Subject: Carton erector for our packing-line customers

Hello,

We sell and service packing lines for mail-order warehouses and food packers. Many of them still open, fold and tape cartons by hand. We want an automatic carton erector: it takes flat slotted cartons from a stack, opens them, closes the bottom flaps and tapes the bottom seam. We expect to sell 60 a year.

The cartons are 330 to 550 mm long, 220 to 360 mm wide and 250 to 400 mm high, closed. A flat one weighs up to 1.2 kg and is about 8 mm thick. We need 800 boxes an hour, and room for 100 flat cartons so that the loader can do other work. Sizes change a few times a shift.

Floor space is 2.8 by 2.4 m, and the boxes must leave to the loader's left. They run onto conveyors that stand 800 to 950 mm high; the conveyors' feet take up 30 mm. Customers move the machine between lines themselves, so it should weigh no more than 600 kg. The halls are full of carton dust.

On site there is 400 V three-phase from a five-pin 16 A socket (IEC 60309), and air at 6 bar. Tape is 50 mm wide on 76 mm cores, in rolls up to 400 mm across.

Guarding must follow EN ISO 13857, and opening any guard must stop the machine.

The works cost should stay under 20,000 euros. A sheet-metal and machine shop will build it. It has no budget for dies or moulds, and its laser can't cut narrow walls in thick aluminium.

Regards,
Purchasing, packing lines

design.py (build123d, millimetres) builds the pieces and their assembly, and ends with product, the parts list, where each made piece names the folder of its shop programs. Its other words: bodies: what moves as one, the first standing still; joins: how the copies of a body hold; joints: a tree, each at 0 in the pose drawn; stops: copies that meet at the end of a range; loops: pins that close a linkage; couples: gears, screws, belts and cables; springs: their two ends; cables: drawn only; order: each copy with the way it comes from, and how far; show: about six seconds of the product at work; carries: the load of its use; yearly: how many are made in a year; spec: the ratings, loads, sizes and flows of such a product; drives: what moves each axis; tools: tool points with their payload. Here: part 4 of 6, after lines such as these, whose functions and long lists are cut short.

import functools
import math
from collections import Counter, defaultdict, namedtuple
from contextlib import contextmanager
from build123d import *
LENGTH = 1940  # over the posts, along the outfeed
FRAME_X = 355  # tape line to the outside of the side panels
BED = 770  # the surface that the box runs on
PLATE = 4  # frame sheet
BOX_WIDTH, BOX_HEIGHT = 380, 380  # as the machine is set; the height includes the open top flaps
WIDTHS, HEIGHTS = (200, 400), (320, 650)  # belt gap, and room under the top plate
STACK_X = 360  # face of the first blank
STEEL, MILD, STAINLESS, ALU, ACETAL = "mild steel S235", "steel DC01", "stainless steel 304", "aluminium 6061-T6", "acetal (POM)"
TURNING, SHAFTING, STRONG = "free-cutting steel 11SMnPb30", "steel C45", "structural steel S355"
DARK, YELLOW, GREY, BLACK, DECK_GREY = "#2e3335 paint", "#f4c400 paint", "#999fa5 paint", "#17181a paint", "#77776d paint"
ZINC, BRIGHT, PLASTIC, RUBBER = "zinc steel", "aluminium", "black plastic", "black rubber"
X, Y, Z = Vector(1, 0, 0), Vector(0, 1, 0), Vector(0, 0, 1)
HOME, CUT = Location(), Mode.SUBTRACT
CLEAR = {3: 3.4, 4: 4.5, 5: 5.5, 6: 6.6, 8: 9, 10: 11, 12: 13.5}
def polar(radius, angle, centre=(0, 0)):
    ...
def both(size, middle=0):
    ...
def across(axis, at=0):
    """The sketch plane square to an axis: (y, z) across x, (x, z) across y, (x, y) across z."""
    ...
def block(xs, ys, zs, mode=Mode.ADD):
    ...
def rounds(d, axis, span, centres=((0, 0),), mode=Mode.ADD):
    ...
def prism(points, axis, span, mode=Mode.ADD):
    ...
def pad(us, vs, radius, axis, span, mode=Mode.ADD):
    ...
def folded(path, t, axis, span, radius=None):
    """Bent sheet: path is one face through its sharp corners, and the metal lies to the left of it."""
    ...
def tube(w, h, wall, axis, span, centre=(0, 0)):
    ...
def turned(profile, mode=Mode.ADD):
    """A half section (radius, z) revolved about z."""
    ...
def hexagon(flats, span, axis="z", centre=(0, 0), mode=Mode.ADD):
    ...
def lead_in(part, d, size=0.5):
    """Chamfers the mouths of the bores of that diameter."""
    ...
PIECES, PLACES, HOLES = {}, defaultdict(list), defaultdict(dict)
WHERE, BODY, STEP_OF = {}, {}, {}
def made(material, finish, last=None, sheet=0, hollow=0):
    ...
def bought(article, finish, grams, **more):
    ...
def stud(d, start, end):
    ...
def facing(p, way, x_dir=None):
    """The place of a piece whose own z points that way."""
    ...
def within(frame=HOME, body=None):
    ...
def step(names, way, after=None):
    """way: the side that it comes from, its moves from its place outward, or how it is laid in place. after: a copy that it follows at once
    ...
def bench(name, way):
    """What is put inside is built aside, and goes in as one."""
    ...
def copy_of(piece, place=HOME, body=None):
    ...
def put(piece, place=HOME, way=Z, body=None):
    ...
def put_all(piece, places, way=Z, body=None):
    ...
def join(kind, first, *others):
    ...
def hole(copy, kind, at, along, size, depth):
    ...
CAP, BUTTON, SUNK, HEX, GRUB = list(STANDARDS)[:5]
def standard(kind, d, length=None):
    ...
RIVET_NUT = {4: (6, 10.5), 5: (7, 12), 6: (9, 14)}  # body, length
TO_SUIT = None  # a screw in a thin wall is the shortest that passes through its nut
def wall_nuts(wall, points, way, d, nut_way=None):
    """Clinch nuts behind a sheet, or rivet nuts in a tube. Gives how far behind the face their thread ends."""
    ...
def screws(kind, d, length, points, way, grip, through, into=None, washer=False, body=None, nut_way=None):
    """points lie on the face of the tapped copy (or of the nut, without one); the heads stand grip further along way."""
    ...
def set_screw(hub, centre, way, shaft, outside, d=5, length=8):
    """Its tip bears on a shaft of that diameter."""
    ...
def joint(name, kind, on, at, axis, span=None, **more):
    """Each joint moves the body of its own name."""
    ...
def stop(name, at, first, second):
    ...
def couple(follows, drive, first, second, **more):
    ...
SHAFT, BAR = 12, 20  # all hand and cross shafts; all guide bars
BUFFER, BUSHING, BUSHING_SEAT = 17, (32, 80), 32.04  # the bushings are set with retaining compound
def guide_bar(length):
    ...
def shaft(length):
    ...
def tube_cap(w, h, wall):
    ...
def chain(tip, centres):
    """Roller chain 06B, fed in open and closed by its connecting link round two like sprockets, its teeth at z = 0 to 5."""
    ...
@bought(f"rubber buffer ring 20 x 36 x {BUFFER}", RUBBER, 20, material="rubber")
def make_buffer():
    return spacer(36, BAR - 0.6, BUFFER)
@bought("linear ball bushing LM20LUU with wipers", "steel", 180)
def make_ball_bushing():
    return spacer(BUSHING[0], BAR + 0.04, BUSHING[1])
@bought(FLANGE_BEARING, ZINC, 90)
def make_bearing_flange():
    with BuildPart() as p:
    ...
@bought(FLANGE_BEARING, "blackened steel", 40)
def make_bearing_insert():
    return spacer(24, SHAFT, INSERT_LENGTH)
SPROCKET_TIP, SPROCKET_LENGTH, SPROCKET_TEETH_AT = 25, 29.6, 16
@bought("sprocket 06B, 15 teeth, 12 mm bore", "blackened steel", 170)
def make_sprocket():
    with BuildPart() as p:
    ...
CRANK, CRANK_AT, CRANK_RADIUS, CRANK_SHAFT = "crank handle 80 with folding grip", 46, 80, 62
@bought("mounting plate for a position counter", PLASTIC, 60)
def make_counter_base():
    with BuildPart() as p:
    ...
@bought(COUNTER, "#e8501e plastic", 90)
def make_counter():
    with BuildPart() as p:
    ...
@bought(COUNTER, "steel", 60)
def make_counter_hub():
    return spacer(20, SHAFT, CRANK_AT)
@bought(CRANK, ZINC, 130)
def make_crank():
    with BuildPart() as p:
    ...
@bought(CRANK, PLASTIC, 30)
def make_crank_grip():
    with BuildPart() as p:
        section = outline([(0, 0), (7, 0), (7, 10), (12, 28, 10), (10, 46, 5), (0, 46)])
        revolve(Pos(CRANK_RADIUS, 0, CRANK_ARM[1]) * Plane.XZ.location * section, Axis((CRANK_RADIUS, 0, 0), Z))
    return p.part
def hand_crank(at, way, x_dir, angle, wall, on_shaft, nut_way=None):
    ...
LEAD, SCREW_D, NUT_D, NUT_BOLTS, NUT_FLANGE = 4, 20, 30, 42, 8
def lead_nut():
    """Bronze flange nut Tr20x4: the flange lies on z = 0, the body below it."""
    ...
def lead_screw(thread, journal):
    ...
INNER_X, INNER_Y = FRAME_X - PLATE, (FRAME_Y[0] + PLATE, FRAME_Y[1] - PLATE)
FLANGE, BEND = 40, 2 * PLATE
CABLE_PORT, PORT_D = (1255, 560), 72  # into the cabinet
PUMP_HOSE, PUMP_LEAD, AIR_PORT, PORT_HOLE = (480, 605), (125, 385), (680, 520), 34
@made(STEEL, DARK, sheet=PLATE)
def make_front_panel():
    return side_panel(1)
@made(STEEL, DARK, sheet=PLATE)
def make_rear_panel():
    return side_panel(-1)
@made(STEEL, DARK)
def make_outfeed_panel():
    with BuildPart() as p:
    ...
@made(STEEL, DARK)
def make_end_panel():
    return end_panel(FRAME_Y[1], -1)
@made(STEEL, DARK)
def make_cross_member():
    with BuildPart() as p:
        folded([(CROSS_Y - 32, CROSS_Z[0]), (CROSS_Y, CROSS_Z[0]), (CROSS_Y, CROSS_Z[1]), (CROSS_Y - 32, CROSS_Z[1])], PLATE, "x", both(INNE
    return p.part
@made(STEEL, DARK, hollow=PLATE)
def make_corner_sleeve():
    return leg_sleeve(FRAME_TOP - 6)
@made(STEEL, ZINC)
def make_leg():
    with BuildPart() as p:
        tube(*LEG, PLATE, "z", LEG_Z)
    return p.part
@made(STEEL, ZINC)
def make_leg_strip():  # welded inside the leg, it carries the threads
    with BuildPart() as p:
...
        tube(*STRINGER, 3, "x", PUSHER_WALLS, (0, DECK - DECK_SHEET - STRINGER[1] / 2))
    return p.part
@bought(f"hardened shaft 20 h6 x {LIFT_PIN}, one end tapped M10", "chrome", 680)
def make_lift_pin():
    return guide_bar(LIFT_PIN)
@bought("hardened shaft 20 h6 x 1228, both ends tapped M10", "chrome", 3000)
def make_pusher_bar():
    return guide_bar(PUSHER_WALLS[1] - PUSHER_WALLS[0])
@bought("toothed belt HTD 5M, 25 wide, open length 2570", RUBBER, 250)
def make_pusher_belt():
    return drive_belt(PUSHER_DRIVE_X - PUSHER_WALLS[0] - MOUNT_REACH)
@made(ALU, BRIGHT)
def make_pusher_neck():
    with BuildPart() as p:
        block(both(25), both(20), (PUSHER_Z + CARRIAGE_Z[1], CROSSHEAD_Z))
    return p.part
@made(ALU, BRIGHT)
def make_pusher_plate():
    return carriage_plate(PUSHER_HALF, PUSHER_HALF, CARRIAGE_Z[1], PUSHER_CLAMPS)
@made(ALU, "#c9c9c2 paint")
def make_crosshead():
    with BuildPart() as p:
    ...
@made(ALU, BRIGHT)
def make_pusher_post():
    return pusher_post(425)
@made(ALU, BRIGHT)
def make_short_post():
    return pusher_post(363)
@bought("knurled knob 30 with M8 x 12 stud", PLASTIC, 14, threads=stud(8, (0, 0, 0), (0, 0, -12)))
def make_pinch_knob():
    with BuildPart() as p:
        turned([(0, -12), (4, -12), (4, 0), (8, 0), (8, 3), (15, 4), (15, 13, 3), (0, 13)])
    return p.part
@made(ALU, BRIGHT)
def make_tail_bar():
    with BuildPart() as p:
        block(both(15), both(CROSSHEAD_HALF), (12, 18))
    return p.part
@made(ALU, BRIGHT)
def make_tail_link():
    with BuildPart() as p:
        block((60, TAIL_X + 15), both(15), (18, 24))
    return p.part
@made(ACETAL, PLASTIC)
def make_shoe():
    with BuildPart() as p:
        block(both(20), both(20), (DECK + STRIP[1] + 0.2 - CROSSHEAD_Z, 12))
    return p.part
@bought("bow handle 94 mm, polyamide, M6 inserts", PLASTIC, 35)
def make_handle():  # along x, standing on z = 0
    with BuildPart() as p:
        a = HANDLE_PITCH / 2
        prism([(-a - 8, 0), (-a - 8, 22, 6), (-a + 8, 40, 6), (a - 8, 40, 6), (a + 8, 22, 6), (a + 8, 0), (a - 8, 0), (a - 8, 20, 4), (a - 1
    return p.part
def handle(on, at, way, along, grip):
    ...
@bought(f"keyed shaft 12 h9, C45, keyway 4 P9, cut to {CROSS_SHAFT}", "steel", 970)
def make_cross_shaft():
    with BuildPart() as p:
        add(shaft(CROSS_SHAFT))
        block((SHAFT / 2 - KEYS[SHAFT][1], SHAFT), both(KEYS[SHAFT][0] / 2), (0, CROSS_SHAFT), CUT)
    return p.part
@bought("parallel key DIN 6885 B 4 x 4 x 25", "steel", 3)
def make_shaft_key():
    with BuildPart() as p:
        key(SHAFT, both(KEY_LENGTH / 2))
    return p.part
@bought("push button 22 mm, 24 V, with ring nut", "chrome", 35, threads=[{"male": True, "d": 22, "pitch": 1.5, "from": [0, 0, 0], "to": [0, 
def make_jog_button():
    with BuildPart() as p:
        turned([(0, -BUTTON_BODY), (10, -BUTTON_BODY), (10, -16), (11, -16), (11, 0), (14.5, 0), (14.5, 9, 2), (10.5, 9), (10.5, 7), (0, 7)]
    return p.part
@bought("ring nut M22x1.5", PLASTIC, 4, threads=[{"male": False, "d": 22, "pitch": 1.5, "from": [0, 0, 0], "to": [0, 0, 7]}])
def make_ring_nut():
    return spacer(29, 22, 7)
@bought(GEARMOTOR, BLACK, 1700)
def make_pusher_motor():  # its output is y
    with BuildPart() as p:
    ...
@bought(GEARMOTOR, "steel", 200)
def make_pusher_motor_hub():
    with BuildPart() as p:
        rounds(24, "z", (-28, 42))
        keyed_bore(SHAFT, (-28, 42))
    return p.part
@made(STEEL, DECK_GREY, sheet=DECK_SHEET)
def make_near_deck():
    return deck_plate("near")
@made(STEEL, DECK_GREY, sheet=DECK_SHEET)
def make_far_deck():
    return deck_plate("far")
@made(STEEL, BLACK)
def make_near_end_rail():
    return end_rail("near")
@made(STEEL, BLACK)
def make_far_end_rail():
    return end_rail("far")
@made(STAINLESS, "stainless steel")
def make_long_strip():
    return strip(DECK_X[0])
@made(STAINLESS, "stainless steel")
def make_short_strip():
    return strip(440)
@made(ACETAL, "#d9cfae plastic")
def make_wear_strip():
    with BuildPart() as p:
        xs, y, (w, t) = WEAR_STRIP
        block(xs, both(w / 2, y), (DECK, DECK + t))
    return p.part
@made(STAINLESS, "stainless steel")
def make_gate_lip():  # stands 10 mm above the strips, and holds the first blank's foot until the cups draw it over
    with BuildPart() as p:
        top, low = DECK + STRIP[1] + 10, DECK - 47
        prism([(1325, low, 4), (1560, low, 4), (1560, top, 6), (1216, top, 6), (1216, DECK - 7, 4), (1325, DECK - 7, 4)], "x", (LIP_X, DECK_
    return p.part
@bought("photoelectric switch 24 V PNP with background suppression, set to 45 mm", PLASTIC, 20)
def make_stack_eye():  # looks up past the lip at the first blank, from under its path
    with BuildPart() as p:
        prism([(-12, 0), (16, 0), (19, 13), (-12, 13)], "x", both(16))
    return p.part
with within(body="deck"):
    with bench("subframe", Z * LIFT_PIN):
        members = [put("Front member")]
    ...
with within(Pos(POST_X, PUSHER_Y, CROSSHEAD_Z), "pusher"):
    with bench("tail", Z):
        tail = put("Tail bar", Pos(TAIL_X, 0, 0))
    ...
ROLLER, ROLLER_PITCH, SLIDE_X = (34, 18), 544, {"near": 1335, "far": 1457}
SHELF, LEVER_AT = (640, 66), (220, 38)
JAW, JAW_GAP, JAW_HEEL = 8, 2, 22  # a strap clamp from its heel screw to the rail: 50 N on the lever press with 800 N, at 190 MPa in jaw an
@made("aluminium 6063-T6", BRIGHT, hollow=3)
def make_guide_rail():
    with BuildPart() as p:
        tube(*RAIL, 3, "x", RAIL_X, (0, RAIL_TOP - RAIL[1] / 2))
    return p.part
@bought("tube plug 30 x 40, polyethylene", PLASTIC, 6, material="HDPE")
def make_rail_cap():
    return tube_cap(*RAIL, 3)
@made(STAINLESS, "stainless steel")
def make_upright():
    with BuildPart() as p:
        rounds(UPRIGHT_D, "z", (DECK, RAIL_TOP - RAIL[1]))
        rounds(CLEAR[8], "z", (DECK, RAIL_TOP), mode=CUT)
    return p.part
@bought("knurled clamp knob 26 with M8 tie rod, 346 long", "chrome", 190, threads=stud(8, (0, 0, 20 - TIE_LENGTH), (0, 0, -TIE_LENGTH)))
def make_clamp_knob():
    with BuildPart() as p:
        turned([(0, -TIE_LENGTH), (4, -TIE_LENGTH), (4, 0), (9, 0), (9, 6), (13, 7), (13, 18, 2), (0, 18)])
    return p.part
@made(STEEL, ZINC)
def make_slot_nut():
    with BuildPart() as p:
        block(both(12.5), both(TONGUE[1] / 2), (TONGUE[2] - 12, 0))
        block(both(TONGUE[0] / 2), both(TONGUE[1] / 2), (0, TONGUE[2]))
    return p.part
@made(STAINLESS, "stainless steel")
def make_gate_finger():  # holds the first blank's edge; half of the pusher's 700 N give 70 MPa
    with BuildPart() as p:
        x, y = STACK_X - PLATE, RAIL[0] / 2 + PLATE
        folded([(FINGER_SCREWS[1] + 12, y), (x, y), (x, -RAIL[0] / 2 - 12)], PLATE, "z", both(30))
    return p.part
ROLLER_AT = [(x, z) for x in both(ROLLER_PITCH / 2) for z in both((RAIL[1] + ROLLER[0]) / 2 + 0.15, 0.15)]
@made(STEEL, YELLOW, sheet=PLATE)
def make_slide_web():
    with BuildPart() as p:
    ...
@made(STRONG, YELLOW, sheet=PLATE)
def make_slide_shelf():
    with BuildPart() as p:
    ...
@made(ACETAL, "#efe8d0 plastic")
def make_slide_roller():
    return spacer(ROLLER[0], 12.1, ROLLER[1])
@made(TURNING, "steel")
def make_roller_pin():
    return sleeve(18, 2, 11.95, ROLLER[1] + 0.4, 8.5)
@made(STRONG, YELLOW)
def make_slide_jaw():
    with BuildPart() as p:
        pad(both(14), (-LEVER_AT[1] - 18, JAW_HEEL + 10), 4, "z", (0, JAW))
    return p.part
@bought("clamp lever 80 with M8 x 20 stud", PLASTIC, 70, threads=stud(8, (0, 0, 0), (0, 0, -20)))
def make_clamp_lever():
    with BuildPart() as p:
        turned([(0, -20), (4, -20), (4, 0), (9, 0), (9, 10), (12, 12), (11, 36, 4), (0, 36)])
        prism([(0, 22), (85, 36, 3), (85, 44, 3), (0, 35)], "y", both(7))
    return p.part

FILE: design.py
for name, s in (("near", -1), ("far", 1)):
    guide, middle = name + " guide", RAIL_TOP - RAIL[1] / 2
    with within(Pos(0, GUIDE_Y[name], 0), guide):
        uprights = put_all("Upright", [Pos(x, 0, 0) for x in UPRIGHT_X])
        with bench(guide, Z):
            rail = put("Guide rail")
            join("press", rail, put("Rail cap", facing((RAIL_X[1], 0, middle), X, Y), X))
            finger = put("Gate finger", Pos(0, 0, middle) * Rot(90 - 90 * s, 0, 0), Y * s)
            screws(BUTTON, 5, TO_SUIT, [(x, s * RAIL[0] / 2, middle) for x in FINGER_SCREWS], Y * s, PLATE, [finger], rail)
            with within(Pos(SLIDE_X[name], s * RAIL[0] / 2, middle)):  # it rolls along the rail; drawn clamped, without a joint
                with bench(name + " slide", Y * s):
                    web = put("Slide web", Pos(0, s * PLATE / 2, 0))
                    shelf = put("Slide shelf", Pos(0, s * PLATE, (RAIL[1] - PLATE) / 2 - JAW_GAP) * Rot(90 - 90 * s, 0, 0), Y * s)
                    join("weld", web, shelf)
                    put_all("Roller pin", [facing((x, 0, z), -Y * s) for x, z in ROLLER_AT], -Y * s)
                    put_all("Slide roller", [facing((x, -s * 2.2, z), -Y * s) for x, z in ROLLER_AT], -Y * s)
                    screws(BUTTON, 8, TO_SUIT, [(x, 0, z) for x, z in ROLLER_AT], -Y * s, ROLLER[1] + 2.4, [], web)
                with within(Pos(LEVER_AT[0], s * LEVER_AT[1], RAIL[1] / 2)):
                    jaw = put("Slide jaw", Rot(0, 0, 90 - 90 * s))
                    hole(jaw, "plain", (0, 0, JAW), -Z, CLEAR[8], JAW)
                    hole(jaw, "tapped", (0, s * JAW_HEEL, JAW), -Z, 6, JAW + 2)
                    put(standard(GRUB, 6, 10), Pos(0, s * JAW_HEEL, 10 - JAW_GAP))
                    wall_nuts(shelf, [-Z * JAW_GAP], Z, 8)
                    put("Clamp lever", Pos(0, 0, JAW) * Rot(0, 0, 70 if s > 0 else 10))
        for x in UPRIGHT_X:
            hole(rail, "plain", (x, 0, RAIL_TOP), -Z, CLEAR[8], RAIL[1])
        ways = ([-Z * 10, -Y * s * 30, X * 230], [-Z * 45, X * 100])
        nuts = [put("Slot nut", Pos(x, 0, DECK - DECK_SHEET), way) for x, way in zip(UPRIGHT_X, ways)]
        hole(nuts[0], "tapped", (UPRIGHT_X[0], 0, DECK - DECK_SHEET + TONGUE[2]), -Z, 8, 14)
        put_all("Clamp knob", [Pos(x, 0, RAIL_TOP) for x in UPRIGHT_X], Z * 360)
        joint(guide, "slide", "deck", (UPRIGHT_X[1], 0, DECK), Y, GUIDE_RANGE[name], holds_by=[uprights[1], DECKS[name][1]], after={name + " post": 400})
        for end in GUIDE_RANGE[name]:
            stop(guide, end, nuts[1], DECKS[name][1])

# ---------------------------------------------------------------- blocks that stand loose on the deck, in two rows; lifted off before blanks are loaded
BLOCK, BLOCK_HEIGHT, BLOCK_X, BLOCK_Y = 100, 190, (635, 830, 1025, 1220), (1025, 1640)


@made(STEEL, BLACK)
def make_block_tube():
    with BuildPart() as p:
        tube(BLOCK, BLOCK, 2, "z", (3, BLOCK_HEIGHT - 3))
    return p.part


@made(STEEL, BLACK)
def make_block_foot():
    with BuildPart() as p:
        pad(both(BLOCK / 2 + 6), both(BLOCK / 2 + 24), 6, "z", (0, 3))
    return p.part


@made(STEEL, "#5d5c52 paint")
def make_block_cap():
    with BuildPart() as p:
        pad(both(BLOCK / 2), both(BLOCK / 2), 3, "z", (BLOCK_HEIGHT - 3, BLOCK_HEIGHT))
        rounds(13, "z", (0, BLOCK_HEIGHT), mode=CUT)
    return p.part


for k, (x, y) in enumerate((x, y) for y in BLOCK_Y for x in BLOCK_X):
    with within(Pos(x, y, DECK), name := f"block {k + 1}"):
        with bench(name, Z):
            foot = put("Block foot")
            join("weld", put("Block tube"), foot, put("Block cap"))
        joint(name, "slide", "deck", (0, 0, 0), Z, (0, 900), loose=True)

# ================================================================ posts
POST, POST_WALL, POST_Z, POST_HOLES = 60, 3, (310, 1890), 14
POST_LINE, POST_OUT = FRAME_X + POST / 2, FRAME_X + POST
POST_AT = {"outfeed front": (1, POST / 2), "outfeed rear": (-1, POST / 2), "crank": (1, 620), "far front": (1, LENGTH - POST / 2), "far rear": (-1, LENGTH - POST / 2), "beacon": (-1, 1167)}
POST_BOLTS, POST_KEY_HOLE, POST_TOP_HOLES = (330, 360, 715, 745), 16, 1868
HINGE_SCREWS, DOOR_HINGES, GUARD_HINGES, FAR_HINGES = 19, (975, 1685), (808, 1750), (720, 1685)
FACE_HOLES = (610, 648, 1585, 1623, POST_TOP_HOLES, *(z for at in DOOR_HINGES + GUARD_HINGES for z in both(HINGE_SCREWS, at)))
SIDE_HOLES = (1551, 1585, 1633, *(z for at in (*DOOR_HINGES, GUARD_HINGES[0]) for z in both(HINGE_SCREWS, at)))


@made(STEEL, YELLOW, hollow=POST_WALL)
def make_post():  # +x faces outward; one pattern of holes serves all six
    with BuildPart() as p:
        tube(POST, POST, POST_WALL, "z", POST_Z)
        rounds(POST_KEY_HOLE, "x", (0, POST / 2), [(y, z) for y in both(POST_HOLES) for z in POST_BOLTS], CUT)
    return p.part


@bought("tube plug 60 x 60, polyethylene", PLASTIC, 18, material="HDPE")
def make_post_cap():
    return tube_cap(POST, POST, POST_WALL)


POSTS = {}
for name, (s, y) in POST_AT.items():
    place = Pos(s * POST_LINE, y, 0) * Rot(0, 0, 90 - 90 * s)
    POSTS[name] = put("Post", place, Y if name == "far front" else X * s)
    wall, column = (FRONT if s > 0 else REAR), y + (-POST_HOLES if name.startswith("far") else POST_HOLES)
    at_corner = y in both(LENGTH / 2 - POST / 2, LENGTH / 2)  # there panel and sleeve are tapped as one, after welding
    screws(CAP, 8, 12 if at_corner else TO_SUIT, [(s * FRAME_X, column, z) for z in POST_BOLTS], X * s, POST_WALL, [POSTS[name]], wall)
    for z in POST_BOLTS * at_corner:
        hole((front_sleeves if s > 0 else rear_sleeves)[y > LENGTH / 2], "tapped", (s * INNER_X, column, z), -X * s, 8, 6)
    if name != "crank":
        join("press", POSTS[name], put("Post cap", place * Pos(0, 0, POST_Z[1])))
with within(WHERE[POSTS["crank"]]):
    for v in both(POST_HOLES):
        for z in FACE_HOLES:
            hole(POSTS["crank"], "plain", (POST / 2, v, z), -X, RIVET_NUT[6][0], POST_WALL)
        for z in SIDE_HOLES:
            for s in (1, -1):
                hole(POSTS["crank"], "plain", (v, s * POST / 2, z), -Y * s, RIVET_NUT[6][0], POST_WALL)
for name, heights in (("outfeed front", (DOOR_HINGES[1],)), ("outfeed rear", (DOOR_HINGES[1], GUARD_HINGES[0]))):  # wait for an outfeed tunnel
    x = POST_AT[name][0] * POST_LINE
    screws(BUTTON, 6, TO_SUIT, [(u, 0, z) for u in both(POST_HOLES, x) for at in heights for z in both(HINGE_SCREWS, at)], -Y, 0, [], POSTS[name], washer=True)

# ================================================================ top plate, column and bridge
COLUMN_Y, COLUMN_HALF, COLUMN_Z, COLUMN_LIPS, COLUMN_X = 800, 65, (560, POST_Z[1] + 6), 755, -378
COLUMN_BARS, COLUMN_BLOCK, SLIDER = 36, 20, (60, 110, BUSHING[1])
TOP_PLATE_Z, TOP_PLATE_X, TOP_PLATE_Y, TOP_SHEET = BED + BOX_HEIGHT, 225, (370, 1090), 2
TOP_RANGE = tuple(h - BOX_HEIGHT for h in HEIGHTS)
SLIDER_Z = TOP_PLATE_Z + 40
COLUMN_BAR_Z = (SLIDER_Z + TOP_RANGE[0] - BUFFER, COLUMN_Z[1] - COLUMN_BLOCK)
ARM_X, ARM_HALF, ARM_FEET, ARM_HEIGHT, ARM_STUDS = (COLUMN_X + SLIDER[0] / 2 + 8, 110), 75, 103, 36, (-170, 70)
BRIDGE, BRIDGE_WALL, BRIDGE_OVER, CRANK_OFFSET = (80, 40), 3, 52, 2  # the offset suits the chain's 180 links
BRIDGE_ENDS = (Vector(COLUMN_X, COLUMN_Y, COLUMN_Z[1]), Vector(POST_LINE + CRANK_OFFSET, POST_AT["crank"][1], COLUMN_Z[1]))
BRIDGE_SPAN = (BRIDGE_ENDS[1] - BRIDGE_ENDS[0]).length
TOP_SCREW = "lead screw Tr20x4 with flange nut"


@made(STEEL, BLACK, sheet=PLATE)
def make_column():
    with BuildPart() as p:
        a, lip = COLUMN_HALF, COLUMN_HALF + 32
        folded([(-FRAME_X - PLATE, lip), (-FRAME_X - PLATE, a), (-POST_OUT, a), (-POST_OUT, -a), (-FRAME_X - PLATE, -a), (-FRAME_X - PLATE, -lip)], PLATE, "z", COLUMN_Z)
        block((-FRAME_X - BEND - 1, -FRAME_X), both(lip), (COLUMN_LIPS, COLUMN_Z[1]), CUT)
    return p.part


def column_block(front):
    with BuildPart() as p:
        block((PLATE - POST_OUT - COLUMN_X, front), both(55), (0, COLUMN_BLOCK))
    return p.part


@made(ALU, BLACK)
def make_column_foot():
    return column_block(22)


@made(ALU, BLACK)
def make_column_head():
    with BuildPart() as p:
        add(column_block(72))
        rounds(SHAFT + 5, "z", (0, COLUMN_BLOCK), mode=CUT)
    return p.part


@bought(f"hardened shaft 20 h6 x {COLUMN_BAR_Z[1] - COLUMN_BAR_Z[0]}, both ends tapped M10", "chrome", 1880)
def make_column_bar():
    return guide_bar(COLUMN_BAR_Z[1] - COLUMN_BAR_Z[0])


@made(ALU, BRIGHT)
def make_slider():
    with BuildPart() as p:
        block(both(SLIDER[0] / 2), both(SLIDER[1] / 2), (0, SLIDER[2]))
        rounds(BUSHING_SEAT, "z", (0, SLIDER[2]), [(0, y) for y in both(COLUMN_BARS)], CUT)
        rounds(NUT_D, "z", (0, SLIDER[2]), mode=CUT)
        lead_in(p, BUSHING_SEAT)
    return p.part


@bought(TOP_SCREW, "steel", 1700)
def make_top_screw():
    return lead_screw(COLUMN_BAR_Z[1] - COLUMN_BAR_Z[0] - 12, COLUMN_BLOCK + BRIDGE[1] + 5)


@bought(TOP_SCREW, "bronze", 190)
def make_top_nut():
    return lead_nut()


@made(STEEL, DARK)
def make_top_arm():
    with BuildPart() as p:
        t = 3
        folded([(ARM_FEET, t), (ARM_HALF, t), (ARM_HALF, ARM_HEIGHT), (-ARM_HALF, ARM_HEIGHT), (-ARM_HALF, t), (-ARM_FEET, t)], t, "x", ARM_X)
    return p.part


@made(STEEL, DARK)
def make_arm_plate():
    with BuildPart() as p:
        prism([(-ARM_FEET, 0), (ARM_FEET, 0), (ARM_FEET, 20, 5), (50, 115, 8), (-50, 115, 8), (-ARM_FEET, 20, 5)], "x", (ARM_X[0] - 8, ARM_X[0]))
    return p.part


@made(STAINLESS, "stainless steel")
def make_top_plate():
    with BuildPart() as p:
        a, t, (start, end) = TOP_PLATE_X, TOP_SHEET, TOP_PLATE_Y
        folded([(-a, 22), (-a, 0), (a, 0), (a, 22)], t, "y", (start, end - 10))
        block((-a, 2 * t + 1 - a), both(ARM_FEET + 5, COLUMN_Y), (0, 22), CUT)
        folded([(end - 20, 0), (end, 0), polar(48, 30, (end, 0))], t, "x", both(a - 2 * t - 1))
    return p.part


@made(STEEL, BLACK, sheet=BRIDGE_WALL)
def make_bridge():
    with BuildPart() as p:
        tube(*BRIDGE, BRIDGE_WALL, "x", (-BRIDGE_OVER, BRIDGE_SPAN + BRIDGE_OVER), (0, BRIDGE[1] / 2))
    return p.part


@bought("tube plug 80 x 40, polyethylene", PLASTIC, 16, material="HDPE")
def make_bridge_cap():
    return tube_cap(*BRIDGE, BRIDGE_WALL)


@made(STEEL, YELLOW)
def make_bridge_seat():
    with BuildPart() as p:
        pad((-72, 62), (-48, 48), 10, "z", (POST_Z[1], COLUMN_Z[1]))
        rounds(17, "z", (0, COLUMN_Z[1]), [(CRANK_OFFSET, 0)], CUT)
    return p.part


@made(STEEL, YELLOW)
def make_seat_tab():
    with BuildPart() as p:
        block((POST / 2, POST / 2 + PLATE), both(25), (POST_TOP_HOLES - 14, POST_Z[1]))
    return p.part


@made(SHAFTING, "steel")
def make_crank_shaft():
    return shaft(BRIDGE[1] + CRANK_SHAFT + 3)


@bought("roller chain 06B, 180 links with connecting link", "blackened steel", 700)
def make_bridge_chain():
    return chain(SPROCKET_TIP, BRIDGE_SPAN)


COLUMN = put("Column", Pos(0, COLUMN_Y, 0), -X)
screws(HEX, 8, TO_SUIT, [(-FRAME_X, y, z) for y in both(COLUMN_HALF + 19, COLUMN_Y) for z in (585, 735)], -X, PLATE, [COLUMN], REAR)
with within(Pos(COLUMN_X, COLUMN_Y, 0)):
    ys, slider_top = both(COLUMN_BARS), SLIDER_Z + SLIDER[2]
    with bench("column slide", X):
        slider = put("Slider", Pos(0, 0, SLIDER_Z), body="top plate")
        join("glue", slider, *put_all("Ball bushing", [Pos(0, y, SLIDER_Z) for y in ys], Z, "top plate"))
        top_screw = copy_of("Top screw", Pos(0, 0, COLUMN_BAR_Z[1] - 2), "top screw")
        top_nut = copy_of("Top nut", Pos(0, 0, slider_top), "top plate")
        step([top_screw, top_nut], Z)
        screws(CAP, 5, 16, [(x, 0, slider_top) for x in both(NUT_BOLTS / 2)], Z, NUT_FLANGE, [top_nut], slider)
        bars = put_all("Column bar", [Pos(0, y, COLUMN_BAR_Z[0]) for y in ys])
        for z, way, end in zip((COLUMN_BAR_Z[0], slider_top + TOP_RANGE[1]), (-Z, Z), TOP_RANGE):
            for bar, buffer in zip(bars, put_all("Buffer", [Pos(0, y, z) for y in ys], way)):
                join("press", bar, buffer)
            stop("top plate", end, slider, buffer)
        blocks = [put("Column foot", Pos(0, 0, COLUMN_BAR_Z[0] - COLUMN_BLOCK), -Z), put("Column head", Pos(0, 0, COLUMN_BAR_Z[1]))]
        for end_block, z, way in zip(blocks, COLUMN_BAR_Z, (-Z, Z)):
            for bar, y in zip(bars, ys):
                screws(SUNK, 10, 35, [(0, y, z)], way, COLUMN_BLOCK, [end_block], bar)
    for end_block, z in zip(blocks, (COLUMN_BAR_Z[0] - COLUMN_BLOCK / 2, COLUMN_BAR_Z[1] + COLUMN_BLOCK / 2)):
        screws(BUTTON, 8, 16, [(PLATE - POST_OUT - COLUMN_X, y, z) for y in both(20)], -X, PLATE, [COLUMN], end_block)
    joint("top plate", "slide", "frame", (0, 0, SLIDER_Z), Z, TOP_RANGE, holds_by=[top_nut, top_screw])
    joint("top screw", "hinge", "frame", (0, 0, SLIDER_Z), Z)
    couple("top screw", "top plate", top_screw, top_nut, ratio=-360 / LEAD, unit=True)

with within(Pos(0, COLUMN_Y, TOP_PLATE_Z + TOP_SHEET), "top plate"):
    with bench("top plate", [X * 60, Z * 900]):
        sheet = put("Top plate", Pos(0, -COLUMN_Y, -TOP_SHEET))
        seats = [(x, y, -TOP_SHEET) for x in ARM_STUDS for y in both(ARM_FEET - 11)]
        top_stud = standard("Clinch stud", 6, 15)
        PIECES[top_stud] = {"bought": "self-clinching stud M6 x 15, hardened stainless steel, for stainless sheet", "finish": "stainless steel", "grams": 3.5, "threads": stud(6, (0, 0, TOP_SHEET), (0, 0, 15))}
        join("press", sheet, *put_all(top_stud, [Pos(*at) for at in seats], -Z))
        with bench("top arm", Z):
            arm, arm_plate = put("Top arm"), put("Arm plate", way=-X)
            join("weld", arm, arm_plate)
        for at in seats:
            hole(sheet, "tight", at, Z, 6, TOP_SHEET)
            hole(arm, "plain", (*at[:2], 0), Z, CLEAR[6], 3)
        put_all(standard("Nut", 6), [Pos(*at[:2], 3) for at in seats])
    screws(CAP, 6, 20, [(ARM_X[0] - 8, y, z) for y in both(18) for z in (54, 102)], X, 8, [arm_plate], slider)
with within(WHERE[POSTS["crank"]]):
    with bench("bridge seat", Z):
        seat, tab = put("Bridge seat"), put("Seat tab", way=-Z)
        join("weld", seat, tab)
    screws(CAP, 6, TO_SUIT, [(POST / 2, y, POST_TOP_HOLES) for y in both(POST_HOLES)], X, PLATE, [tab], POSTS["crank"])
with within(facing(BRIDGE_ENDS[0], Z, BRIDGE_ENDS[1] - BRIDGE_ENDS[0])):
    floor, roof, wheels = BRIDGE_WALL, BRIDGE[1] - BRIDGE_WALL, []
    with bench("bridge", Z):
        bridge = put("Bridge")
        for x, out, body in ((0, -X, "top screw"), (BRIDGE_SPAN, X, "top crank")):
            hole(bridge, "tight", (x, 0, BRIDGE[1]), -Z, BUSH[0], BRIDGE[1])
            for z, way in ((floor, Z), (roof, -Z))[: 2 - bool(x)]:
                join("press", bridge, put("Flanged bush", facing((x, 0, z), way), [way * 8, out * 80]))
            wheels.append(put("Sprocket", Pos(x, 0, floor + BUSH[2]) * Rot(0, 0, 180 * (x == 0)), out, body))
        links = put("Bridge chain", Pos(0, 0, floor + BUSH[2] + SPROCKET_TEETH_AT), "threaded")
    for carrier, xs, length in ((blocks[1], (38, 58), 12), (seat, (BRIDGE_SPAN - 63, BRIDGE_SPAN - 43), 10)):
        screws(CAP, 6, length, [(x, 0, 0) for x in xs], Z * 60, BRIDGE_WALL, [bridge], carrier)
        for x in xs:
            hole(bridge, "plain", (x, 0, BRIDGE[1]), -Z, 12, BRIDGE_WALL)
    crank_shaft = put("Crank shaft", Pos(BRIDGE_SPAN, 0, -3), body="top crank")
    for wheel, x, out in zip(wheels, (0, BRIDGE_SPAN), (-X, X)):
        set_screw(wheel, (x, 0, floor + BUSH[2] + 8), out, SHAFT, 30)
        join("press", bridge, put("Bridge cap", facing(Vector(x, 0, BRIDGE[1] / 2) + out * BRIDGE_OVER, out, Y), out))
    hand_crank((BRIDGE_SPAN, 0, BRIDGE[1]), Z, -Y, 160, bridge, crank_shaft, [-Z * 4, Y * 100])
    joint("top crank", "hinge", "frame", (BRIDGE_SPAN, 0, 0), Z)
    couple("top crank", "top screw", wheels[1], wheels[0], belt=links)

# ================================================================ overhead bar with the rods that hold the next blank back
OVERHEAD, OVERHEAD_Z, OVERHEAD_SCREWS = 30, 1625, (1585, 1666)
OVERHEAD_Y = (POST_AT["crank"][1] + POST / 2, POST_AT["far front"][1] - POST / 2)
ROD_X, RODS = STACK_X - 7, {"Bright rod": (1102, 1250, 1790), "Dark rod": (1322, 1545, 1870)}


@made(STEEL, DARK)
def make_overhead_bar():
    with BuildPart() as p:
        tube(OVERHEAD, OVERHEAD, 2, "y", (OVERHEAD_Y[0] + 3, OVERHEAD_Y[1] - 3))
    return p.part


@made(STEEL, DARK)
def make_overhead_tab():
    with BuildPart() as p:
        pad(both(25), both(54), 5, "y", both(1.5))
    return p.part


@made(ALU, BRIGHT)
def make_rod_clamp():
    with BuildPart() as p:
        block((ROD_X - POST_LINE - 13, -OVERHEAD / 2), both(25), both(20))
        rounds(SHAFT + 0.2, "z", both(20), [(ROD_X - POST_LINE, 0)], CUT)
    return p.part


@made(STAINLESS, "stainless steel")
def make_bright_rod():
    return shaft(RODS["Bright rod"][2] - RODS["Bright rod"][1])


@made(STEEL, "blackened steel")
def make_dark_rod():
    return shaft(RODS["Dark rod"][2] - RODS["Dark rod"][1])


with within(Pos(POST_LINE, 0, OVERHEAD_Z)):
    with bench("overhead bar", X):
        overhead = put("Overhead bar")
        tabs = [put("Overhead tab", Pos(0, y + 1.5 * s, 0), -Y * s) for y, s in zip(OVERHEAD_Y, (1, -1))]
        join("weld", overhead, *tabs)
        for piece, (y, low, high) in RODS.items():  # they slide in their clamps to the blank's top; drawn set, without joints
            clamp = put("Rod clamp", Pos(0, y, 0), -X)
            screws(CAP, 6, 12, [(-OVERHEAD / 2, v, 0) for v in both(16, y)], X * 50, 2, [overhead], clamp)
            for v in both(16, y):
                hole(overhead, "plain", (OVERHEAD / 2, v, 0), -X, 11, 2)
            rod = put(piece, Pos(ROD_X - POST_LINE, y, low - OVERHEAD_Z))
            set_screw(clamp, (ROD_X - POST_LINE, y, 0), -X, SHAFT, 26, 6, 10)
    for tab, y, s, post in zip(tabs, OVERHEAD_Y, (1, -1), ("crank", "far front")):
        screws(BUTTON, 6, TO_SUIT, [(x, y, z - OVERHEAD_Z) for x, z in zip(both(POST_HOLES), OVERHEAD_SCREWS)], Y * s, 3, [tab], POSTS[post])

# ================================================================ guards
# A guard's own frame: its outer face is y = 0, its edges are folded toward +y, and x starts at one edge.
# Guards and the other large sheets are too large to tumble: their flat blanks are brushed to break the edges 0.2, which isn't drawn
GUARD_SHEET, GUARD_DEPTH, GUARD_HOLES = 1.5, 25, 15
SLOT, SLOT_PITCH = (12, 45), (18, 52)
DOOR_Z, GUARD_Z, FENCE_Z, GUARD_WIDTH = (775, 1888), (560, 1885), (772, 1885), 1045
Guard = namedtuple("Guard", "xs zs fields")  # a field: the first slot's middle, columns, rows
BLANK_PATCH = (1170, 1305)  # the near guard's plain patch, for a screen
GUARDS = {
    "Near guard": Guard((0, GUARD_WIDTH), GUARD_Z, [(116, 678, 20, 22), (604, 678, 14, 22), (856, 678, 6, 9), (856, 1354, 6, 9)]),
    "Far guard": Guard((-GUARD_WIDTH, 0), GUARD_Z, [(-910, 630, 20, 23), (-480, 630, 20, 23)]),
    "Side door": Guard((-518, 0), DOOR_Z, [(-395, 885, 16, 18)]),
    "End door": Guard((0, 698), DOOR_Z, [(98, 870, 13, 19), (384, 870, 13, 19)]),
    "Narrow fence": Guard((0, 272), FENCE_Z, [(73, 900, 8, 18)]),
    "Plain fence": Guard((0, 131), FENCE_Z, []),
    "Wide fence": Guard((0, 683), FENCE_Z, [(36, 900, 4, 18), (272, 900, 18, 18)]),
}


def guard(name):
    with BuildPart() as p:
        (x0, x1), (z0, z1), _ = GUARDS[name]
        t, d, relief = GUARD_SHEET, GUARD_DEPTH, 2 * GUARD_SHEET + 0.5
        folded([(x0, d), (x0, 0), (x1, 0), (x1, d)], t, "z", (z0 + relief, z1 - relief))
        folded([(d, z1), (0, z1), (0, z0), (d, z0)], t, "x", (x0 + relief, x1 - relief))
    return p.part


def slots(name):
    def punch():
        with BuildSketch(across("y"), mode=Mode.PRIVATE) as s:
            for x, z, columns, rows in GUARDS[name].fields:
                with Locations((x, z)):
                    with GridLocations(*SLOT_PITCH, columns, rows, align=Align.MIN):
                        SlotOverall(SLOT[1], SLOT[0], rotation=90)
        extrude(s.sketch, GUARD_SHEET, dir=Y, mode=CUT)

    return punch


@made(MILD, GREY, slots("Near guard"))
def make_near_guard():
    return guard("Near guard")


@made(MILD, GREY, slots("Far guard"))
def make_far_guard():
    return guard("Far guard")


@made(MILD, GREY, slots("Side door"))
def make_side_door():
    return guard("Side door")


@made(MILD, GREY, slots("End door"))
def make_end_door():
    return guard("End door")


@made(MILD, GREY, slots("Narrow fence"))
def make_narrow_fence():
    return guard("Narrow fence")


@made(MILD, GREY)
def make_plain_fence():
    return guard("Plain fence")


@made(MILD, GREY, slots("Wide fence"))
def make_wide_fence():
    return guard("Wide fence")


@made(MILD, GREY)
def make_blanking_plate():
    with BuildPart() as p:
        pad(both(44), both(62), 4, "y", (-GUARD_SHEET, 0))
    return p.part


PANE, PANE_STUDS = (570, (825, 1125), 2), [(x, z) for x in (0, *both(275)) for z in (840, 1110)]


@made("PC", "clear")
def make_door_pane():  # keeps fingers in the end door's slots from the transfer mast
    with BuildPart() as p:
        pad(both(PANE[0] / 2), PANE[1], 6, "y", (0, PANE[2]))
    return p.part


@made(ACETAL, PLASTIC)
def make_door_stop():  # the door's folded edge shuts against its side
    with BuildPart() as p:
        block((-19, 11), both(30), (0, 12))
    return p.part


HINGE, LEAF, HINGE_HALF, HINGE_GAP, DOOR_SWING = "torque hinge 66 x 64, polyamide, friction 4 Nm, with 80 degree stop", 8, 32, 3, 80


@bought(HINGE, PLASTIC, 35)
def make_hinge_leaf():  # the pin is z, the seat is y = LEAF
    with BuildPart() as p:
        pad((-33, 0), both(HINGE_HALF), 3, "y", (0, LEAF))
        rounds(15, "z", both(14), mode=CUT)
        for zs in ((-HINGE_HALF + 3, -14), (14, HINGE_HALF - 3)):
            rounds(14, "z", zs)
            prism([(0, 0), (-11, 0), polar(11, 215), polar(11, 250), polar(11, 360 - DOOR_SWING)], "z", zs)
        rounds(6, "z", both(14))
    return p.part


@bought(HINGE, PLASTIC, 30)
def make_hinge_wing():
    with BuildPart() as p:
        pad((0, 33), both(HINGE_HALF), 3, "y", (0, LEAF))
        rounds(14.4, "z", both(HINGE_HALF), mode=CUT)
        rounds(14.6, "z", both(13.8))
        rounds(6.1, "z", both(14), mode=CUT)
    return p.part


NEAR_HINGE, FAR_HINGE, FAR_AJAR = (452, 600), (420, 1990), 3  # pin's x, seat's y


@made(STEEL, BLACK, sheet=3)
def make_hinge_bracket():
    with BuildPart() as p:
        folded([(POST_OUT, NEAR_HINGE[1] + 46), (POST_OUT, NEAR_HINGE[1]), (NEAR_HINGE[0] - 1, NEAR_HINGE[1])], 3, "z", both(30))
    return p.part


@made(STEEL, GREY, sheet=3)
def make_hinge_strip():
    with BuildPart() as p:
        x = POST_OUT + 3
        folded([(x, LENGTH - 28), (x, FAR_HINGE[1]), (x - 50, FAR_HINGE[1])], 3, "z", GUARD_Z)
    return p.part


@bought("coded magnetic safety switch, two channels, 15 mm range", "#4a4b4d plastic", 45)
def make_door_switch():  # along x, standing on z = 0
    with BuildPart() as p:
        pad(both(32), both(11), 3, "z", (0, 12))
    return p.part


@bought("actuator for a coded magnetic safety switch", "#4a4b4d plastic", 25)
def make_door_magnet():
    with BuildPart() as p:
        pad(both(32), both(7), 3, "z", (0, 12))
    return p.part


SWITCH_Z, HANDLE_Z, DOOR_GAP, MAGNET_Z = 1812, 1328, 6, GUARD_Z[0] - 12
BLANKING_X = HINGE_GAP + 913
SPARE_HINGES = {"Side door": [(495, z) for z in DOOR_HINGES], "Near guard": [(1014, FAR_HINGES[0] + HINGE_SCREWS), (34, FAR_HINGES[1] + 14)]}


def door(piece, hand, heights, carriers, ajar=0, grip=True, switch_post=None, interlock_at=None, shuts_on=None, meets=None):
    """The hinge pin is z; the door lies toward hand x, and opens toward -y. Its free edge shuts on a stop, and the hinges' friction keeps it there."""
    name, (xs, _, _) = piece.lower(), GUARDS[piece]
    swing, width, flip = Rot(0, 0, -hand * ajar), xs[1] - xs[0], Rot(0, 90 - 90 * hand, 0)
    leaves, edge = [], hand * (HINGE_GAP + width)
    with bench(name, [-Y * 30, X * hand * 60, Z * 100, -Y * 100]):
        panel = put(piece, swing * Pos(hand * HINGE_GAP, LEAF, 0), body=name)
        for z in heights:
            leaves.append(copy_of("Hinge leaf", Pos(0, 0, z) * flip))
            wing = copy_of("Hinge wing", swing * Pos(0, 0, z) * flip, name)
            step([leaves[-1], wing], -Y)
            with within(swing):
                screws(BUTTON, 6, 16, [(hand * HINGE_SCREWS, LEAF + GUARD_SHEET, w) for w in both(HINGE_SCREWS, z)], -Y, LEAF + GUARD_SHEET, [wing, panel])
        with within(swing, name):
            if grip:
                handle(panel, (edge - hand * 20, LEAF, HANDLE_Z - (0 if switch_post else 110)), -Y, Z, GUARD_SHEET)
            if switch_post:
                magnet = put("Door magnet", facing((edge - hand * 11, LEAF, SWITCH_Z), -Y, Z), -Y)
                screws(BUTTON, 4, 20, [(edge - hand * 11, LEAF + GUARD_SHEET, z) for z in both(22, SWITCH_Z)], -Y, 12 + GUARD_SHEET, [magnet, panel])
            if interlock_at:  # under the lower fold, 4 mm over the interlock's head
                x, y = hand * interlock_at, LEAF + 15
                magnet = put("Door magnet", Pos(x, y, MAGNET_Z), -Z)
                screws(BUTTON, 4, 20, [(u, y, GUARD_Z[0] + GUARD_SHEET) for u in both(22, x)], -Z, 12 + GUARD_SHEET, [magnet, panel])
            for x, at in SPARE_HINGES.get(piece, ()):  # for the machine of the other hand
                for z in both(HINGE_SCREWS, at):
                    hole(panel, "plain", (hand * x, LEAF, z), Y, CLEAR[6], GUARD_SHEET)
            if piece == "Near guard":
                z, inside = sum(BLANK_PATCH) / 2 - 8, LEAF + GUARD_SHEET
                plate = put("Blanking plate", Pos(BLANKING_X, LEAF, z), -Y)
                screws(BUTTON, 5, 8, [(BLANKING_X + u, inside, w) for u in (-30, 0, 30) for w in both(50, z)], -Y, 2 * GUARD_SHEET, [plate, panel])
            if piece == "End door":
                with within(Pos(HINGE_GAP + width / 2, LEAF, 0)):
                    join("press", panel, *put_all(standard("Clinch stud", 4, 8), [facing((x, 0, z), Y) for x, z in PANE_STUDS], -Y))
                    pane = put("Door pane", Pos(0, GUARD_SHEET, 0), Y)
                    put_all(standard("Nut", 4), [facing((x, GUARD_SHEET + PANE[2], z), Y) for x, z in PANE_STUDS], Y)
                    for x, z in PANE_STUDS:
                        hole(panel, "plain", (x, 0, z), Y, 4, GUARD_SHEET)
                        hole(pane, "plain", (x, GUARD_SHEET, z), Y, CLEAR[5], PANE[2])
    for leaf, carrier, z in zip(leaves, carriers, heights):
        screws(BUTTON, 6, TO_SUIT, [(-hand * HINGE_SCREWS, LEAF, w) for w in both(HINGE_SCREWS, z)], -Y, LEAF, [leaf], carrier)
    if switch_post:
        x = edge + hand * 20
        switch = put("Door switch", facing((x, LEAF, SWITCH_Z), -Y, Z), -Y)
        screws(BUTTON, 4, TO_SUIT, [(x, LEAF, z) for z in both(22, SWITCH_Z)], -Y, 12, [switch], POSTS[switch_post])
        hole(POSTS[switch_post], "plain", (x, LEAF, SWITCH_Z), Y, 8, POST_WALL)  # its lead runs down inside the post
        for z in heights:
            shuts_on = mounted("Door stop", POSTS[switch_post], (edge + hand * DOOR_GAP, LEAF + POST / 2 + POST_HOLES, z), -X * hand, Y, [(0, w) for w in both(HINGE_SCREWS)], 6, TO_SUIT, 12, BUTTON)
    end, pair = (meets[0], (panel, meets[1])) if meets else (DOOR_SWING - ajar, (wing, leaves[-1]))
    joint(name, "hinge", "frame", (0, 0, heights[0]), -Z * hand, (-ajar, end), holds_by=[wing, leaves[-1]])
    stop(name, -ajar, panel, shuts_on)
    stop(name, end, *pair)


# The rear fences are screwed between posts and column; the first three have their edges turned outward.
FENCE_SCREWS, last_y = (DOOR_HINGES[0] + HINGE_SCREWS, DOOR_HINGES[1] + HINGE_SCREWS), POST
fence_x = -POST_LINE + POST_HOLES
with bench("fence", -X):
    fences = []
    for piece in ("Narrow fence", "Plain fence", "Narrow fence"):
        fences.append(put(piece, Pos(fence_x + GUARD_HOLES, last_y, 0) * Rot(0, 0, 90), Y))
        if last_y > POST:
            screws(BUTTON, 6, 12, [(fence_x, last_y + GUARD_SHEET * (1 if piece[0] == "P" else -1), z) for z in FENCE_SCREWS], Y * (-1 if piece[0] == "P" else 1), 2 * GUARD_SHEET, fences[-2:])
        last_y += GUARDS[piece].xs[1]
fence_ends = [(fences[0], fence_x, POST, Y, POSTS["outfeed rear"]), (fences[2], fence_x, last_y, -Y, COLUMN)]
fence_x = -POST_LINE - POST_HOLES
for piece, start, carriers in (("Narrow fence", COLUMN_Y + COLUMN_HALF, (COLUMN, POSTS["beacon"])), ("Wide fence", POST_AT["beacon"][1] + POST / 2, (POSTS["beacon"], POSTS["far rear"]))):
    end = start + GUARDS[piece].xs[1]
    fence = put(piece, Pos(fence_x - GUARD_HOLES, end, 0) * Rot(0, 0, -90), -X)
    fence_ends += [(fence, fence_x, start, Y, carriers[0]), (fence, fence_x, end, -Y, carriers[1])]
WIDE_FENCE = fence
for y in both(30, POST + GUARDS["Narrow fence"].xs[1] + GUARDS["Plain fence"].xs[1] / 2):
    hole(fences[1], "plain", (POST_HOLES + GUARD_HOLES - POST_LINE, y, 1515), -X, CLEAR[6], GUARD_SHEET)
for fence, x, y, way, carrier in fence_ends:
    screws(BUTTON, 6, TO_SUIT, [(x, y, z) for z in FENCE_SCREWS], way * 100, GUARD_SHEET, [fence], carrier)
ARCH_Y, ARCH_Z = 1245, 1050  # the fixed end of the pick carriage's conduit
with within(facing((fence_x - GUARD_HOLES + GUARD_SHEET, ARCH_Y, ARCH_Z), X, Y)):
    fence_clamp = put("Conduit clamp", way=Z * 40)
    screws(CAP, 4, 10, [(*at, -GUARD_SHEET) for at in CLAMP_SCREWS], Z, CLAMP_FLOOR + GUARD_SHEET, [fence_clamp, WIDE_FENCE])

with within(Pos(POST_OUT + LEAF, POST_AT["crank"][1] - POST_HOLES - HINGE_SCREWS, 0) * Rot(0, 0, 90)):
    door("Side door", -1, DOOR_HINGES, [POSTS["crank"]] * 2, switch_post="outfeed front")
with within(Pos(POST_LINE - POST_HOLES - HINGE_SCREWS, LENGTH + LEAF, 0) * Rot(0, 0, 180)):
    door("End door", 1, DOOR_HINGES, [POSTS["far front"]] * 2, switch_post="far rear")
brackets = put_all("Hinge bracket", [Pos(0, 0, z) for z in GUARD_HINGES], X)
for bracket, at in zip(brackets, GUARD_HINGES):
    screws(BUTTON, 6, TO_SUIT, [(POST_OUT, POST_AT["crank"][1] + POST_HOLES, z) for z in both(HINGE_SCREWS, at)], X, 3, [bracket], POSTS["crank"])
with within(Pos(NEAR_HINGE[0], NEAR_HINGE[1] - LEAF, 0)):
    door("Near guard", 1, GUARD_HINGES, brackets, grip=False, interlock_at=958, shuts_on="Rest stop-1", meets=(11.3, "Vacuum pump-1"))  # no way in: it has no handle, and opens further only with the pump off its shelf
hinge_strip = put("Hinge strip", way=Y)
screws(BUTTON, 6, TO_SUIT, [(POST_OUT, LENGTH - POST / 2 + POST_HOLES, z) for z in (648, 789, 994, 1585, 1769)], X, 3, [hinge_strip], POSTS["far front"])
with within(Pos(FAR_HINGE[0], FAR_HINGE[1] + LEAF, 0) * Rot(0, 0, 180)):
    door("Far guard", -1, FAR_HINGES, [hinge_strip] * 2, FAR_AJAR, interlock_at=1000, shuts_on="Catch post-1")

# ---------------------------------------------------------------- the rests of the two magazine guards, with their interlocks
REST, REST_X, REST_Y, REST_POST_X = 40, (1081, 1542), (585, 805), 1465
REST_Z, REST_TOP, REST_WALL, VENT = BASE_Z[0] - REST / 2, GUARD_Z[0] - 8, 2.5, 5
CATCH_X, CATCH_Y, CATCH_Z = 1420, 1945, (BASE_Z[1] - 55, 775)


def square_tube(length, vent=False):
    with BuildPart() as p:
        tube(REST, REST, REST_WALL, "z", (0, length))
        if vent:
            rounds(VENT, "y", (0, REST), [(0, length / 2)], CUT)
    return p.part


@made(STEEL, YELLOW)
def make_rest_arm():
    return square_tube(REST_Y[1] - REST_Y[0])


@made(STEEL, YELLOW)
def make_rest_bar():
    return square_tube(REST_X[1] - REST_X[0] - REST, True)


@made(STEEL, YELLOW, hollow=REST_WALL)
def make_rest_post():
    return square_tube(REST_TOP - BASE_Z[0])


@made(STEEL, YELLOW)
def make_rest_stop():  # behind the near guard's lower fold
    with BuildPart() as p:
        pad(both(REST / 2 - PLATE), (REST_TOP - 60, GUARD_Z[0] + 20), 4, "y", (0, PLATE))
    return p.part


@made(STEEL, DARK)
def make_catch_arm():
    return square_tube(CATCH_Y - REST / 2 - BASE_Y[1] - PLATE, True)


@made(STEEL, DARK, hollow=REST_WALL)
def make_catch_post():
    return square_tube(CATCH_Z[1] - CATCH_Z[0] + REST / 2)


@made(STEEL, DARK)
def make_catch_plate():
    with BuildPart() as p:
        pad(both(50), both(30), 5, "y", (0, PLATE))
    return p.part


@bought("tube plug 40 x 40, polyethylene", PLASTIC, 9, material="HDPE")
def make_tube_cap():
    return tube_cap(REST, REST, REST_WALL)


@bought("coded magnetic guard switch in a housing, two channels, 15 mm range", "#b81d24 plastic", 160)
def make_interlock():  # its back is z = 0, its head points to +y
    with BuildPart() as p:
        pad(both(20), (-38, 30), 5, "z", (0, 52))
        pad(both(15), (30, 38), 2, "z", (8, 44))
        rounds(20, "y", (-54, -38), [(0, 26)])
    return p.part


def interlock(post, at, way):
    with within(facing(at, way, Z.cross(way))):
        screws(CAP, 5, TO_SUIT, [(x, 15, 0) for x in both(10)], Z, 52, [put("Interlock")], post)


with bench("guard rest", -Z):
    rest_y = REST_Y[0] + REST / 2
    rest_bar = put("Rest bar", facing((REST_X[0] + REST / 2, rest_y, REST_Z), X, -Y))
    rest_arms = [put("Rest arm", facing((x, REST_Y[0], REST_Z), Y, X), way) for x, way in zip(REST_X, (-X, X))]
    rest_post = put("Rest post", Pos(REST_POST_X, rest_y, BASE_Z[0]))
    join("weld", rest_bar, *rest_arms, rest_post)
    join("weld", rest_post, put("Rest stop", Pos(REST_POST_X, REST_Y[0] + REST, 0), Y))
    for arm, x in zip(rest_arms, REST_X):
        for y, out in zip(REST_Y, (-Y, Y)):
            join("press", arm, put("Tube cap", facing((x, y, REST_Z), out, X), out))
    join("press", rest_post, put("Tube cap", Pos(REST_POST_X, rest_y, REST_TOP)))
    interlock(rest_post, (REST_POST_X - REST / 2, rest_y, MAGNET_Z - 42), -X)
for arm, x in zip(rest_arms, REST_X):
    seats = [(x, y, BASE_Z[0]) for y in (759, 782)]
    screws(CAP, 8, TO_SUIT, seats, -Z * 60, REST_WALL, [arm], BASE_NEAR)
    for at in seats:
        hole(arm, "plain", Vector(at) - Z * REST, Z, POST_KEY_HOLE, REST_WALL)
with bench("guard catch", [Y * 12, -Z * 900]):
    catch_plate = put("Catch plate", Pos(CATCH_X, BASE_Y[1], CATCH_Z[0]))
    catch_arm = put("Catch arm", facing((CATCH_X, BASE_Y[1] + PLATE, CATCH_Z[0]), Y, X), Y)
    catch_post = put("Catch post", Pos(CATCH_X, CATCH_Y, CATCH_Z[0] - REST / 2), Y)
    join("weld", catch_arm, catch_plate, catch_post)
    join("press", catch_post, put("Tube cap", Pos(CATCH_X, CATCH_Y, CATCH_Z[1])))
    interlock(catch_post, (CATCH_X, CATCH_Y + REST / 2, MAGNET_Z - 42), Y)
screws(HEX, 8, TO_SUIT, [(x, BASE_Y[1], CATCH_Z[0]) for x in both(37, CATCH_X)], Y, PLATE, [catch_plate], BASE_FAR)

# ================================================================ vacuum pump
PUMP, PUMP_AT = (250, 450, 215), (545, 335, 357)
SHELF_X, SHELF_Y, PUMP_FEET = 712, (95, 520), (95, 130)


@made(STEEL, "#4c4d48 paint")
def make_pump_shelf():
    with BuildPart() as p:
        top = PUMP_AT[2]
        folded([(FRAME_X, top + 100), (FRAME_X, top - PLATE), (FRAME_X + 40, top - PLATE)], PLATE, "y", (SHELF_Y[0] + 60, SHELF_Y[1] - 10))
        folded([(SHELF_Y[1], top - 30), (SHELF_Y[1], top), (SHELF_Y[0], top), (SHELF_Y[0], top - 30)], PLATE, "x", (FRAME_X + 30, SHELF_X))
        rounds(CLEAR[8], "z", (top - PLATE, top), [(SHELF_X - 18, SHELF_Y[0] + v) for v in (25, 55)], CUT)
    return p.part


@bought("dry vane vacuum pump 25 m3/h, 400 V 0.75 kW, with hood and filter", "#8d8a7c plastic", 29000)
def make_vacuum_pump():
    with BuildPart() as p:
        a, b, low = PUMP[0] / 2, PUMP[1] / 2, 18
        top = low + PUMP[2]
        prism([(-a, top - 26, 14), (-a, low + 22, 22), (0, low - 8, 200), (a, low + 22, 22), (a, top - 26, 14), (0, top + 4, 200)], "y", both(b))
        fillet(p.edges().group_by(Axis.Y)[0] + p.edges().group_by(Axis.Y)[-1], 9)
        ribs = [low + 42 + 14 * k for k in range(10)]
        for z in ribs:
            for s in (1, -1):
                block((s * (a - 3), s * a), (-b, b - 100), (z, z + 6), CUT)
            block(both(a), (-b, 3 - b), (z, z + 6), CUT)
            reach = math.sqrt(86**2 - (z + 3 - ribs[5] + 4) ** 2)
            for s in (1, -1):  # the fan's grille
                block((s * 4, s * reach), (-b, 30 - b), (z - 1, z + 7), CUT)
        for s in (1, -1):
            block((s * (a - 2), s * a), (b - 96, b - 93), (low, top), CUT)
            block(both(16, s * PUMP_FEET[0]), both(PUMP_FEET[1] + 25), (0, 45))
        pad((-112, 14), (60, 182), 6, "x", (a - 6, a + 10))  # terminal cover
        rounds(7, "x", (a, a + 12), [(y, z) for y in (-103, 5) for z in (69, 173)])
        pad((-90, -12), (80, 122), 2, "x", (a, a + 11))  # rating plate
        rounds(16, "z", (42, 62), [(a + 4, y) for y in (-60, -30)])
        rounds(26, "z", (top - 10, top + 8), [(0, 40)])
        with Locations(Pos(0, 40, top + 24) * Rot(0, 90, 0)):
            Torus(16, 4.5)  # lifting eye
        rounds(26, "z", (top - 10, top + 40), [(0, 145)])  # inlet elbow
        rounds(22, "x", (-34, 0), [(145, top + 27)])
    return p.part


def grommet(seat, bore):
    with BuildPart() as p:
        r = seat / 2
        turned([(bore / 2, 3), (r + 3, 3, 2), (r + 3, 0), (r + 0.3, 0), (r + 0.3, -8), (r - 1, -10), (bore / 2, -10)])
    return p.part


@bought("push-in cable grommet for a 24 mm hole", RUBBER, 6, material="rubber")
def make_grommet():
    return grommet(24, 8)


@bought("push-in grommet for a 24 mm hole, 19 mm bore", RUBBER, 4, material="rubber")
def make_hose_grommet():
    return grommet(24, 19.2)


@bought("push-in grommet for a 34 mm hole, 27 mm bore", RUBBER, 6, material="rubber")
def make_port_grommet():
    return grommet(PORT_HOLE, 27)


@bought("multi-cable entry for a 72 mm hole, IP54, pierced for each cable", RUBBER, 50, material="rubber")
def make_cable_entry():
    return grommet(PORT_D, 0)


for piece, at in (("Grommet", PUMP_LEAD), ("Hose grommet", PUMP_HOSE)):
    join("press", FRONT, put(piece, facing((FRAME_X, *at), X), X * 20))
for wall, at, inward in ((FRONT, (INNER_X, *MAGAZINE_PORT), -X), (REAR, (-INNER_X, *AIR_PORT), X)):
    join("press", wall, put("Port grommet", facing(at, inward), inward * 20))
shelf = put("Pump shelf", way=X)
screws(HEX, 8, TO_SUIT, [(FRAME_X, y, z) for y in (190, 480) for z in (385, 438)], X, PLATE, [shelf], FRONT)
with within(Pos(*PUMP_AT)):
    screws(HEX, 8, 20, [(x, y, 0) for x in both(PUMP_FEET[0]) for y in both(PUMP_FEET[1])], -Z, PLATE, [shelf], put("Vacuum pump", way=[Z * 2, X * 400]))


# ================================================================ units on the panels
def connector_screws(size):
    return sorted({(x, y) for x in both(size[1][0] / 2) for y in both(size[1][1] / 2)})


def housing_3a(height):
    pad(both(14), both(20), 4, "z", (0, 4))
    pad(both(13.5), both(12), 3, "z", (0, height))


@bought("industrial connector size 3A, four poles and earth, keyed, angled housing with hood", "#8b8e8c paint", 110)
def make_motor_plug():  # the hood lies along the panel, toward +x
    with BuildPart() as p:
        housing_3a(36)
        pad(both(13.5), (9, 36), 4, "x", (13, 62))
        block((8, 22), both(16), (16, 30))  # locking lever
        hexagon(22, (62, 74), "x", (0, 22.5))
        rounds(16, "x", (62, 88), [(0, 22.5)])
    return p.part


@bought("industrial socket size 3A with cap, for the outfeed conveyor's signal", "#8b8e8c paint", 60)
def make_spare_socket():
    with BuildPart() as p:
        housing_3a(34)
        block(both(17), both(7), (12, 26))  # locking lever
    return p.part


@bought("industrial connector size 16B, keyed, with hood", "#8b8e8c paint", 380)
def make_panel_plug():
    with BuildPart() as p:
        pad(both(57), both(22.5), 3, "z", (0, 4))
        pad(both(46.5), both(21.5), 3, "z", (0, 26))
        block(both(24), both(26), (12, 24))  # locking lever
        pad(both(47), both(22), 5, "z", (26, 88))
        hexagon(22, (47, 63), "x", (0, 57))
        rounds(16, "x", (47, 81), [(0, 57)])
    return p.part


@bought("block of two 3/2 vacuum valves 24 V with blow-off and vacuum switch", BRIGHT, 900)
def make_vacuum_valves():
    with BuildPart() as p:
        pad(both(50), both(22), 3, "z", (0, 45))
        for x in both(24):
            block(both(16, x), (22, 62), (6, 40))
        rounds(19, "z", (45, 62), [(x, 0) for x in (-30, 0, 30)])
    return p.part


@bought("bank of six 5/2 solenoid valves 24 V 1 W on a manifold", BLACK, 1300)
def make_valve_bank():
    with BuildPart() as p:
        block(both(90), both(22), (0, 8))
        block(both(72), both(50), (0, 30))
        for k in range(6):
            block(both(10, 22 * k - 55), (-48, 62), (30, 66))
        rounds(12, "y", (-64, -50), [(22 * k - 55, 15) for k in range(6)])
    return p.part


@bought("air unit G1/4: lockable shut-off, filter, regulator, pressure switch, soft-start and dump valve 24 V", "#3d6ea5 plastic", 1200)
def make_air_unit():
    with BuildPart() as p:
        block(both(95), both(14), (0, 4))
        pad(both(75), both(24), 4, "z", (0, 56))
        rounds(38, "y", (-110, 70), [(0, 32)])
        rounds(26, "y", (24, 62), [(x, 32) for x in both(50)])
        rounds(40, "z", (56, 72))
    return p.part


@bought("main switch 400 V 20 A, three poles, lockable, in a box", PLASTIC, 450)
def make_main_switch():
    with BuildPart() as p:
        pad(both(26), both(72), 5, "z", (0, 4))
        pad(both(38), both(52), 6, "z", (4, 92))
    return p.part


@bought("main switch 400 V 20 A, three poles, lockable, in a box", "#e8c400 plastic", 50)
def make_switch_knob():
    with BuildPart() as p:
        pad(both(34), both(40), 5, "z", (92, 118))
        pad(both(7), both(30), 5, "z", (118, 138))
    return p.part


PANEL, STOP_Y = "operator panel with 7 inch touch screen and reset button", -90
BUTTON_THREAD = {"d": 22, "pitch": 1.5}
